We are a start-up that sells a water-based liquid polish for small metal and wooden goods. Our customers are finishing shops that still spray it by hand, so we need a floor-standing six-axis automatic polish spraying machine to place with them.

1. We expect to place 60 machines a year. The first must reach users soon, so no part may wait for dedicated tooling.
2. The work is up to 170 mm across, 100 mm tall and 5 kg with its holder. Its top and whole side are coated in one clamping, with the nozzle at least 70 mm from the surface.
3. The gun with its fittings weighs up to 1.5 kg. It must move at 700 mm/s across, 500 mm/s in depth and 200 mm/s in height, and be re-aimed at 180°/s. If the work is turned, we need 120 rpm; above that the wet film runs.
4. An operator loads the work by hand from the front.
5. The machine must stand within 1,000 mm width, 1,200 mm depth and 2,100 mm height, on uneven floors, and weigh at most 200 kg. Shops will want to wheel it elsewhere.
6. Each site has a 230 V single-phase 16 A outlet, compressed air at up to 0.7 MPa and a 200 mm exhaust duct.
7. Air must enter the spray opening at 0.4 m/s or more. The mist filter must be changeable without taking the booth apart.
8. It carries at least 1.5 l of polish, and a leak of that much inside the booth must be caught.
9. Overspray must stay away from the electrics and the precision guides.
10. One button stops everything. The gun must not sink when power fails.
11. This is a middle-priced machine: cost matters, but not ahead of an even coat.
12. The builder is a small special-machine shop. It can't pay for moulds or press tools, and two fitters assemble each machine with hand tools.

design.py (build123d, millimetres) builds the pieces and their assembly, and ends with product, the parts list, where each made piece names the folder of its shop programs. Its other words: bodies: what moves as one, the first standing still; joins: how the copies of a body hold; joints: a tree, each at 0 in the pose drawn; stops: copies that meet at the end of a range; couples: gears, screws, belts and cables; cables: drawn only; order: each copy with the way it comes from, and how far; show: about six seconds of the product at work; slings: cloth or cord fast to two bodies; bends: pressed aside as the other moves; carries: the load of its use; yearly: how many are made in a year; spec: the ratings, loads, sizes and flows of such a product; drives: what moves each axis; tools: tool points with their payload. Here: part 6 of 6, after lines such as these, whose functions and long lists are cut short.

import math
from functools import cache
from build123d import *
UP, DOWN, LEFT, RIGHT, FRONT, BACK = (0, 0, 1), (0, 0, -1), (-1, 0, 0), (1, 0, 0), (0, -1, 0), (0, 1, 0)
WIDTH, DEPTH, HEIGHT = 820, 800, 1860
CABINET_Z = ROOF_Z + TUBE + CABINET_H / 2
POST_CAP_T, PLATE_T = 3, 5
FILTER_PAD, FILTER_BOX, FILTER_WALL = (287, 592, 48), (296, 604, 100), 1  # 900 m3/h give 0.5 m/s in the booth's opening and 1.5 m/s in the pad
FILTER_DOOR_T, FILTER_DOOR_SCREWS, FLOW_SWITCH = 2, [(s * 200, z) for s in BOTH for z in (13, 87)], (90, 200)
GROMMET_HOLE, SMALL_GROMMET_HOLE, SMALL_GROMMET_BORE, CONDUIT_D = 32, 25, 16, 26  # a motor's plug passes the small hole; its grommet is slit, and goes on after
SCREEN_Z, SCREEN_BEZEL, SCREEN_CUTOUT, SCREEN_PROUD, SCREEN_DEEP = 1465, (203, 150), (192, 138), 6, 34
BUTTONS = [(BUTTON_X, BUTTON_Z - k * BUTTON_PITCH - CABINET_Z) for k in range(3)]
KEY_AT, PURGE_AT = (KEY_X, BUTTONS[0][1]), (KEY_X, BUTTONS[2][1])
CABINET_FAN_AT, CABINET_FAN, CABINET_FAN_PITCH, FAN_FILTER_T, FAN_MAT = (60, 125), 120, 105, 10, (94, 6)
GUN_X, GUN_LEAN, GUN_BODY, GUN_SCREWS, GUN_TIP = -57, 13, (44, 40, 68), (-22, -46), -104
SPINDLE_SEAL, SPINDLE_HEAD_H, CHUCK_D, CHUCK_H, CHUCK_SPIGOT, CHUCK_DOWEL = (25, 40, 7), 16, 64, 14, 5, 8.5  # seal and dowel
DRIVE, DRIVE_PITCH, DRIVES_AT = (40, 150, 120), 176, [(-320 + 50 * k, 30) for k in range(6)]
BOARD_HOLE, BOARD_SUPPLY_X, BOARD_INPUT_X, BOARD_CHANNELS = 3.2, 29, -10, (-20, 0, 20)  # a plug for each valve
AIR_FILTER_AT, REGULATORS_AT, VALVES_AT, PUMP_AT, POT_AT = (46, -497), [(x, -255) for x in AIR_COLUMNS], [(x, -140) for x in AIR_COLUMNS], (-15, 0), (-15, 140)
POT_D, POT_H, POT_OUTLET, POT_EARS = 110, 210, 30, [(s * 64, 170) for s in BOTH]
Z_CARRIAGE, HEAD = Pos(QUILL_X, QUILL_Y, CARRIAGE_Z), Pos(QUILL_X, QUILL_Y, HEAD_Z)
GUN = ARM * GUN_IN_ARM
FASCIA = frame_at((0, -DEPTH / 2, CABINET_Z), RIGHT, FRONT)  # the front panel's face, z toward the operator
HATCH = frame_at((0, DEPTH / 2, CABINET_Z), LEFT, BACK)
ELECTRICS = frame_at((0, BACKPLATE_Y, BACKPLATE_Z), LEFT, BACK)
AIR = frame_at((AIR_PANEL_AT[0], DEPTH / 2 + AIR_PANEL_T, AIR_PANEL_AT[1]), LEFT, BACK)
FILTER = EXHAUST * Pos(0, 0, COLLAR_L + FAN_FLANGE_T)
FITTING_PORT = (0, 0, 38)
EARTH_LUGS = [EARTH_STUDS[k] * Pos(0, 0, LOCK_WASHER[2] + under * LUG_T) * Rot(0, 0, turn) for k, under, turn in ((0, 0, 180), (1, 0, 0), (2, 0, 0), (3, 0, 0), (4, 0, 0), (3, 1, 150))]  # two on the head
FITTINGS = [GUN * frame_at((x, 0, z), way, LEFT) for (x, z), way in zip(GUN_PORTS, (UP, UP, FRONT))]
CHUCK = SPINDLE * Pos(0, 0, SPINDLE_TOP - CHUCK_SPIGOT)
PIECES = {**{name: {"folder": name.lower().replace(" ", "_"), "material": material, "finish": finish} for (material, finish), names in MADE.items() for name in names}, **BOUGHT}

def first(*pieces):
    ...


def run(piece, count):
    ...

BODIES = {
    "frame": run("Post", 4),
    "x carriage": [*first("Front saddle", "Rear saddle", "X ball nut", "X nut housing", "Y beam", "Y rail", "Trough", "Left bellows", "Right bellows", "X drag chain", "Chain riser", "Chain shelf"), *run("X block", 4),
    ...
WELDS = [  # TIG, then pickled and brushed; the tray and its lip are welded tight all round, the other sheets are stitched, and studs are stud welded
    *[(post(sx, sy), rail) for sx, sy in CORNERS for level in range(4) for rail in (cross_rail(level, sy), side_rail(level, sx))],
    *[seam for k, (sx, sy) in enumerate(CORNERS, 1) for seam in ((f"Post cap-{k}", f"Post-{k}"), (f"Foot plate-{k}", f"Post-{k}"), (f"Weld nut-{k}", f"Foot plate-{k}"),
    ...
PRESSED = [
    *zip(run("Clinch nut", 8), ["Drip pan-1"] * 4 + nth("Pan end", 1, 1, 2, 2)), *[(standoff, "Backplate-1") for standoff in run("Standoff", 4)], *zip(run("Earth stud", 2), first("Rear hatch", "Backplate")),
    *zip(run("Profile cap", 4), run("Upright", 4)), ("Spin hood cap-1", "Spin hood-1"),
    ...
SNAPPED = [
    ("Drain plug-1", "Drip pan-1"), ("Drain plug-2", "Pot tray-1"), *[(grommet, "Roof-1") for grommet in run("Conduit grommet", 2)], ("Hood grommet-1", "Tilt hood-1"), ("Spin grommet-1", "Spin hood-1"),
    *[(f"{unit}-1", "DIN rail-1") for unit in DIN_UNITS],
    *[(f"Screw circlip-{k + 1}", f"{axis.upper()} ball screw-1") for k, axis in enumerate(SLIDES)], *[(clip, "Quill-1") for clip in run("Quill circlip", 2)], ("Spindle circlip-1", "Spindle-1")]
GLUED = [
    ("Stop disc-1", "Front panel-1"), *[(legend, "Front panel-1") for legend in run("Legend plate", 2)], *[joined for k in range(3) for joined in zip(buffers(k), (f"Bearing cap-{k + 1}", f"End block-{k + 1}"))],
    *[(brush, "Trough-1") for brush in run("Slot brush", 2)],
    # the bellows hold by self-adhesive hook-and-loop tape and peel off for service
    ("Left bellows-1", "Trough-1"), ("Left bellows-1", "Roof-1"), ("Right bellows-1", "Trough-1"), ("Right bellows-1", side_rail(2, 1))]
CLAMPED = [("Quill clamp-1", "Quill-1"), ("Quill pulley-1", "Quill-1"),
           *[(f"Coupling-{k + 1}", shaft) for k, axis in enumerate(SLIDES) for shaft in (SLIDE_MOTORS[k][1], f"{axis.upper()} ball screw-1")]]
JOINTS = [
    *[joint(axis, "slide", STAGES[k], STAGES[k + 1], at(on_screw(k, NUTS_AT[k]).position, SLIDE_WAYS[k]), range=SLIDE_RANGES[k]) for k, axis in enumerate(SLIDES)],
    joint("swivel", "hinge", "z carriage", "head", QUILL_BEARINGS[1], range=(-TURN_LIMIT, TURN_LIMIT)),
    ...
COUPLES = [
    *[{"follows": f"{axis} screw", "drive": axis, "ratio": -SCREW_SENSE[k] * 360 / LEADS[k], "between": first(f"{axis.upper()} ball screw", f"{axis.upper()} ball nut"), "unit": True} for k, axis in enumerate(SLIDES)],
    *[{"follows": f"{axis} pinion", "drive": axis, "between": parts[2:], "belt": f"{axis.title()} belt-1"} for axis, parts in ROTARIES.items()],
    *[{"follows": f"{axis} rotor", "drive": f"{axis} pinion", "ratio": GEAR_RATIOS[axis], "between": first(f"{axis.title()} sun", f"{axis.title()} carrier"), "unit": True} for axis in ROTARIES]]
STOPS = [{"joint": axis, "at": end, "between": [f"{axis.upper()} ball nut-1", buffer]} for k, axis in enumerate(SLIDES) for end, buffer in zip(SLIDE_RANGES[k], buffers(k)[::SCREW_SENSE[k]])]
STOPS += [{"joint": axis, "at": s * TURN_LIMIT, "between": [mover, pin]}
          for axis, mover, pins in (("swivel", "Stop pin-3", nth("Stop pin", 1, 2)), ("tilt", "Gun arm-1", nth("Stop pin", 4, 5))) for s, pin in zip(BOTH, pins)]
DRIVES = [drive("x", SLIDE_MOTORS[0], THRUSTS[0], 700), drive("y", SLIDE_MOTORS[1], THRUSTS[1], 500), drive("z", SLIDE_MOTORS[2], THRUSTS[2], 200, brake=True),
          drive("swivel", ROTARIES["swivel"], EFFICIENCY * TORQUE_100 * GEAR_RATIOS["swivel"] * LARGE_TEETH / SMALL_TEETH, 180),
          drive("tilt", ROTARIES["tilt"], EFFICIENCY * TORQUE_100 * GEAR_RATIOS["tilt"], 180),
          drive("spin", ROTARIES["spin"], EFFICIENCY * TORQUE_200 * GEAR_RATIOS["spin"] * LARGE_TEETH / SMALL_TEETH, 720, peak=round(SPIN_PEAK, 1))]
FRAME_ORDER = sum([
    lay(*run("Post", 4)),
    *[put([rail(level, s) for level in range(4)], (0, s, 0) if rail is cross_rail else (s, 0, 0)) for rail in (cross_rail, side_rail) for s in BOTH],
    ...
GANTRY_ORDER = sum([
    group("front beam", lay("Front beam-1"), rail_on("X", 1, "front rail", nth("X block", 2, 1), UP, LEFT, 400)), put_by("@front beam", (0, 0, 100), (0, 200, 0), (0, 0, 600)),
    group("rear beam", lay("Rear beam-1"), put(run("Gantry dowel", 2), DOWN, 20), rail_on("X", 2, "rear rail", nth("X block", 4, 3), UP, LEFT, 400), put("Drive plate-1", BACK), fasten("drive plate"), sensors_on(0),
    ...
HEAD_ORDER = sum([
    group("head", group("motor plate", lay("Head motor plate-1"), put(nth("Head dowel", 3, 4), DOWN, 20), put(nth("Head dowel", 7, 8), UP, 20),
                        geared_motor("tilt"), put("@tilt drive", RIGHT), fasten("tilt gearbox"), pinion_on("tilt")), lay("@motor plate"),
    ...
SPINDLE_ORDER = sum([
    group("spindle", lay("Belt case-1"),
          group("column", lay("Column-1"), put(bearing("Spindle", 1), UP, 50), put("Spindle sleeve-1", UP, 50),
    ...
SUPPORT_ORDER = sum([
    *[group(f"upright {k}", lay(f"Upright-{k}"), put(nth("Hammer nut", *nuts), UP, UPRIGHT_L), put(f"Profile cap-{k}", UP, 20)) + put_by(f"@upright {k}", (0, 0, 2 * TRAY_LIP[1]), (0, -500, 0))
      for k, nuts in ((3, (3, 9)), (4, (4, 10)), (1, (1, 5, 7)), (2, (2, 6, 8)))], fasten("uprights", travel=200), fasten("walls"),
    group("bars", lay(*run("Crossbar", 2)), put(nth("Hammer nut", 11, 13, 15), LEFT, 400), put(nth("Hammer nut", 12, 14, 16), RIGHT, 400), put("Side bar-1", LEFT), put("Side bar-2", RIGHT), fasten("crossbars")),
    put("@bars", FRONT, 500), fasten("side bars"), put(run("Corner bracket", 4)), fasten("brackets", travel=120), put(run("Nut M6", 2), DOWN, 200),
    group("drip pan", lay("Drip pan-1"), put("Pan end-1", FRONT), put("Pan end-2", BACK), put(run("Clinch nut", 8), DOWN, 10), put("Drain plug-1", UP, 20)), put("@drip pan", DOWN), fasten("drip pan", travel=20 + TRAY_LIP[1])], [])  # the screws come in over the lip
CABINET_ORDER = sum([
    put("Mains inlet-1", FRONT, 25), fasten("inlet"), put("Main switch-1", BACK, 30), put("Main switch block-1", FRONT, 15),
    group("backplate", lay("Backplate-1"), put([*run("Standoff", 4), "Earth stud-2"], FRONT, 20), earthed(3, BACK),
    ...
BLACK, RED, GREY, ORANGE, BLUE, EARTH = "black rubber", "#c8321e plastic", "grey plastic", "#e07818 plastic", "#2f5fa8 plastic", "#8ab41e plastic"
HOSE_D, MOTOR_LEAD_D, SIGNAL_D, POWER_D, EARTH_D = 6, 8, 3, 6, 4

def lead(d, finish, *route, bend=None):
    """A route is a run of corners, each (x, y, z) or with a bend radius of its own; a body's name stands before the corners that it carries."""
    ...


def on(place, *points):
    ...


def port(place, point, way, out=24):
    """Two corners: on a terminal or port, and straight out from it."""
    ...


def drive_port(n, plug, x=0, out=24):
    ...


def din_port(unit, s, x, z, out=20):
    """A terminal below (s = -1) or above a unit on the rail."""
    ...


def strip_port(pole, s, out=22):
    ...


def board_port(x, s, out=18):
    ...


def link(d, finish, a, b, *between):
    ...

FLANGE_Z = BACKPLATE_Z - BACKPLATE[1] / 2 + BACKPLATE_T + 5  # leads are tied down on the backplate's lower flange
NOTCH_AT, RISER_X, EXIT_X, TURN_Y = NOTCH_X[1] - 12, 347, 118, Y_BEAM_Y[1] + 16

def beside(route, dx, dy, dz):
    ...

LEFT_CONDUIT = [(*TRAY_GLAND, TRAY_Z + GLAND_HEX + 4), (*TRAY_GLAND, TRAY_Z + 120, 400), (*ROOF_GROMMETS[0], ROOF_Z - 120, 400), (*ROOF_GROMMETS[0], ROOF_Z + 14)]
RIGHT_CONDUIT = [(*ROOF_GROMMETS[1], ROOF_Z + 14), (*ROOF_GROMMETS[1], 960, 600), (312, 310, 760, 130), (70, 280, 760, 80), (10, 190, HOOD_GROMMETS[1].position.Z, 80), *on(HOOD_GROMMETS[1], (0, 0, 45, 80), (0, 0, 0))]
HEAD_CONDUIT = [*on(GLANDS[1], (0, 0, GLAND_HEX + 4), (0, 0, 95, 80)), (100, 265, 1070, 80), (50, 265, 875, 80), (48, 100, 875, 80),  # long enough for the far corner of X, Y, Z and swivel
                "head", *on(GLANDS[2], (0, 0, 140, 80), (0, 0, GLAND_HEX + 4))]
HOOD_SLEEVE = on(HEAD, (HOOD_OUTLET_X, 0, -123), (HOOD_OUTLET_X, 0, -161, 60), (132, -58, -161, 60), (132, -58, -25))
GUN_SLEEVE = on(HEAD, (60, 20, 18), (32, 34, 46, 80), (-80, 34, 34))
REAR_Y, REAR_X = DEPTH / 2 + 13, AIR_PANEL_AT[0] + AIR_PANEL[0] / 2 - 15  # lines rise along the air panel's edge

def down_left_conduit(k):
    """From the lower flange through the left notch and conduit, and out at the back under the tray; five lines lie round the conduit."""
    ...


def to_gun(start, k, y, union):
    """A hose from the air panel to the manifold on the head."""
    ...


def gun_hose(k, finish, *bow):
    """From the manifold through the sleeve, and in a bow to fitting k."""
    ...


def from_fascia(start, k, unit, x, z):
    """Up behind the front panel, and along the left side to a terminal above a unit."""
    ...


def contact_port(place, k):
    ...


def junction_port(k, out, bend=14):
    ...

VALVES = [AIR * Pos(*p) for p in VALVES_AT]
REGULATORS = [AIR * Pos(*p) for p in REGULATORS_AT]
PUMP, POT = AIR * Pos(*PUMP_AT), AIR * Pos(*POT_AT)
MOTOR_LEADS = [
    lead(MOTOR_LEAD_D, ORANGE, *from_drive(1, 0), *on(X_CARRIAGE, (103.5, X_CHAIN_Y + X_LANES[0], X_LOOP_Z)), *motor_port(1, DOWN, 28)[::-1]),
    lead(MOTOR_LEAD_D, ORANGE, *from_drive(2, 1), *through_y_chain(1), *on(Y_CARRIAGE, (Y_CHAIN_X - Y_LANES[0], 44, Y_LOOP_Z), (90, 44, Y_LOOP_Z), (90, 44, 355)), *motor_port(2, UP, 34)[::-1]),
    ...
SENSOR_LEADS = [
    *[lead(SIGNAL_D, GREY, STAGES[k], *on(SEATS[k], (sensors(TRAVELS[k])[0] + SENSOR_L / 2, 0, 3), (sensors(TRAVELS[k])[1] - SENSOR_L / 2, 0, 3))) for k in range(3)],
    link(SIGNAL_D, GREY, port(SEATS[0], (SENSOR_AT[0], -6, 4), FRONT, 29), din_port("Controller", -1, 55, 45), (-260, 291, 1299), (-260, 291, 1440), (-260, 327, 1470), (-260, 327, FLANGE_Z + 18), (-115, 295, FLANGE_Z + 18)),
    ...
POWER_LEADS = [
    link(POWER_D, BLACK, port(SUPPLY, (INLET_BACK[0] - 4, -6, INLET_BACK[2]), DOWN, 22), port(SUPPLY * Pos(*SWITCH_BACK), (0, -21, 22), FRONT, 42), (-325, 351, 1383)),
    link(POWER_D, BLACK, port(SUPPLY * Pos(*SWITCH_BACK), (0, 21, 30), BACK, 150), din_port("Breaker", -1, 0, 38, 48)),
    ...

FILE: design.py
CONTROL_LEADS = [
    link(SIGNAL_D, BLUE, din_port("Power supply", -1, -12, 40, 14), din_port("Controller", -1, 40, 30, 31)),
    link(SIGNAL_D, BLUE, din_port("Power supply", -1, 12, 60, 14), din_port("Safety relay", -1, -4, 60, 26)),
    link(4, BLUE, din_port("Safety relay", -1, 6, 40, 16), din_port("Contactor", -1, -12, 40, 27)),  # coil and mirror contact
    link(SIGNAL_D, BLUE, din_port("Safety relay", -1, -6, 14, 24), board_port(BOARD_SUPPLY_X, 1, 22)),
    link(SIGNAL_D, BLUE, din_port("Safety relay", 1, -7, 50, 20), din_port("Controller", 1, 55, 45, 25)),  # the stop signal
    link(4, BLUE, din_port("Safety relay", -1, -6, 75, 50), port(ELECTRICS * Pos(*DRIVES_AT[5]), (0, -4, DRIVE[2]), UP, 14), (-196, 384, 1585), (20, 384, 1585)),  # torque off, and 24 V for the logic
    *[link(4, BLUE, *[port(ELECTRICS * Pos(*DRIVES_AT[k]), (0, y, DRIVE[2]), UP, 14) for k, y in ((n, 14), (n - 1, -4))]) for n in range(1, 6)],
    link(SIGNAL_D, BLUE, din_port("Contactor", -1, 0, 55, 60), port(HATCH * Pos(*CABINET_FAN_AT), (10, -CABINET_FAN / 2, -18), FRONT, 68), (-50, 328, 1562), (-50, 365, 1562)),
    link(4, GREY, din_port("Controller", -1, -20, 14), board_port(BOARD_INPUT_X, 1)),
    link(4, GREY, din_port("Controller", -1, -50, 30, 79), drive_port(6, "bus", 8, 16)),
    *[link(4, GREY, drive_port(n + 1, "bus", -8, 16), drive_port(n, "bus", 8, 16)) for n in range(1, 6)],
    *[link(2.5, GREY, board_port(x, -1, 18), [(-50, 285, FLANGE_Z + 5)]) for x in BOARD_CHANNELS[::2]],
    link(POWER_D, GREY, board_port(BOARD_CHANNELS[1], -1, 20), port(VALVES[2], (-11, 45, 9), LEFT, 24), (-50, 341, FLANGE_Z + 6), *down_left_conduit(1), (REAR_X, REAR_Y + 9, 521), (REAR_X, REAR_Y, 580)),
    *[lead(4, GREY, *on(VALVES[k], (-11, 45, 9)), *on(VALVES[k + 1], (11, 45, 9))) for k in range(2)],
    link(POWER_D, GREY, din_port("Controller", -1, 20, 45, 110), port(FILTER, (FLOW_SWITCH[0] + 29, FLOW_SWITCH[1], FILTER_BOX[2] + 18), RIGHT, 40), (-80, 350, FLANGE_Z + 6), *down_left_conduit(2),
         (-210, REAR_Y + 18, 512), (-210, 523, 512), (-159, 523, 512)),
    from_fascia(port(FASCIA, (0, SCREEN_Z - CABINET_Z + SCREEN_CUTOUT[1] / 2 - 0.5, -28), BACK), 0, "Controller", -40, 16),
    from_fascia(contact_port(BUTTONS[0], 0), 1, "Safety relay", 0, 28),
    from_fascia(contact_port(BUTTONS[1], 1), 2, "Safety relay", 0, 40),
    from_fascia(contact_port(KEY_AT, 3), 3, "Safety relay", 0, 70),
    from_fascia(contact_port(BUTTONS[2], 2), 4, "Controller", 0, 22),
    from_fascia(port(FASCIA * Pos(*PURGE_AT), (0, 0, -14), DOWN, 14) + on(FASCIA * Pos(*PURGE_AT), (30, 20, -28)), 5, "Controller", 30, 34)]
HOSES = [
    link(8, BLUE, port(AIR * Pos(*AIR_FILTER_AT), (-20, 0, 20), LEFT, 144), port(REGULATORS[2], (-14, 0, 20), LEFT, 29)),
    *[lead(8, BLUE, *on(REGULATORS[k], (-14, 0, 20)), *on(REGULATORS[k + 1], (14, 0, 20))) for k in range(2)],
    *[link(HOSE_D, BLUE, port(regulator, (0, 14, 20), BACK), port(valve, (7, -16, 9), FRONT)) for regulator, valve in zip(REGULATORS, VALVES)],
    link(HOSE_D, BLUE, port(VALVES[2], (7, 0, 12), UP, 96), port(PUMP, (0, 0, 79), UP, 29)),
    link(HOSE_D, BLACK, port(POT, (0, 6 - POT_OUTLET, POT_D / 2 + 2), FRONT, 18), port(PUMP, (0, 52, 52), BACK, 18)),
    to_gun(port(PUMP, (0, -52, 52), FRONT, 40), 2, 460, 0), to_gun(port(VALVES[0], (7, 0, 12), UP, 66), 1, 482, 1), to_gun(port(VALVES[1], (7, 0, 12), UP, 55), 0, 471, 2),
    gun_hose(0, RED, (-210, -118, 1160), (-234, -228, 1128), (-244, -226, 1082)),  # its bow stands forward, with slack for the whole tilt
    gun_hose(1, BLACK, (-205, -118, 1160), (-272, -150, 1105), (-282, -175, 1030)),
    gun_hose(2, BLACK, (-205, -124, 1160), (-268, -165, 1105), (-284, -185, 1000))]
SLEEVES = [  # corrugated conduit and spiral wrap round the lines above
    lead(CONDUIT_D, BLACK, *LEFT_CONDUIT), lead(CONDUIT_D, BLACK, *RIGHT_CONDUIT[:3], (150, 290, 760)), lead(CONDUIT_D, BLACK, *HEAD_CONDUIT), lead(15, BLACK, "head", *HOOD_SLEEVE), lead(22, BLACK, "head", *GUN_SLEEVE),
    lead(15, BLACK, (190, 294, 760), *RIGHT_CONDUIT[3:])]
EARTH_LEADS = [  # the spindle's, and the junction box's; two loose leads drain static from the work, and their clips are left off
    link(POWER_D, BLACK, port(EARTH_LUGS[4], (17, 0, 2), RIGHT, 22), strip_port(3, -1, 38), (-110, 40, 850, 50), (-106, 70, 935, 40), (-30, 90, 945, 40), *beside(RIGHT_CONDUIT[4:0:-1], 0, 0, 7),
         (343, 330, 1304), (341, 346, 1350), (341, 346, 1450), (NOTCH_AT - 30, 346, FLANGE_Z + 10), (200, 305, FLANGE_Z + 10), (-166.5, 305, FLANGE_Z + 5)),
    lead(EARTH_D, BLACK, "head", *junction_port(0, 32), *on(HEAD, (60, 50, -16), (112, 50, -16), (168, 25, -19.3)), *port(EARTH_LUGS[5], (10, 0, 2), RIGHT, 12)[::-1]),
    lead(2.5, BLACK, "head", *junction_port(1, 34, 12), (-140, -105, 900), (-160, -135, 755), (-128, -140, 633), bend=400),
    lead(2.5, BLACK, "head", *junction_port(2, 100, 35), (-176, -25, 940, 200), (-166, -25, 785), bend=60)]
CABLES = MOTOR_LEADS + SENSOR_LEADS + POWER_LEADS + CONTROL_LEADS + HOSES + SLEEVES + EARTH_LEADS


product = {
    "name": "Six-axis automatic polish spraying machine",
    "yearly": 60,
    "pieces": PIECES,
    "bodies": BODIES,
    "joins": [[a, b, how] for how, pairs in (("weld", WELDS), ("press", PRESSED), ("snap", SNAPPED), ("glue", GLUED), ("clamp", CLAMPED)) for a, b in pairs],
    "joints": JOINTS,
    "stops": STOPS,
    "couples": COUPLES,
    "bends": [[brush, "Quill-1"] for brush in run("Slot brush", 2)],
    "slings": [[name, "frame", "x carriage"] for name in first("Left bellows", "Right bellows", "X drag chain")] + [["Y drag chain-1", "x carriage", "y carriage"]],
    "drives": DRIVES,
    "cables": CABLES,
    "tools": [{"on": "Gun arm-1", "at": tuple((GUN * Pos(0, 0, GUN_TIP)).position), "payload_kg": 1.5}, {"on": "Chuck-1", "at": tuple((CHUCK * Pos(0, 0, CHUCK_H)).position), "payload_kg": 5}],
    "carries": [{"on": ["Chuck-1"], "newtons": 50}],
    "order": FRAME_ORDER + GANTRY_ORDER + SUPPORT_ORDER + SPINDLE_ORDER + HEAD_ORDER + CABINET_ORDER,
    "show": [{"move": {"x": 130, "y": 31, "z": 75, "spin": 180}, "seconds": 1.2},
             {"move": {"x": 290, "spin": 540}, "seconds": 1.2},
             {"move": {"x": 298, "y": 90, "z": 30, "swivel": 90, "tilt": 50, "spin": 900}, "seconds": 1.5},
             {"move": {"x": 110, "z": 75, "tilt": 0, "spin": 1260}, "seconds": 1.2},
             {"move": {"x": -82, "z": 0, "tilt": -50, "spin": 1620}, "seconds": 1.2},
             {"move": {"x": 0, "y": 0, "z": 0, "swivel": 0, "tilt": 0, "spin": 1800}, "seconds": 1.5}],
    "spec": {"size": [None, None, HEIGHT + POST_CAP_T], "grams": 181000, "volts": 230, "watts": 1800,
             "flows": [{"of": medium, "bar": 3, "in": tuple((fitting * Pos(0, 0, FITTING_PORT[2] - 2)).position), "out": tuple((GUN * Pos(0, y, GUN_TIP + 15)).position), "bore": 1}
                       for medium, fitting, y in (("air", FITTINGS[1], 5), ("polish", FITTINGS[2], 0))]}}
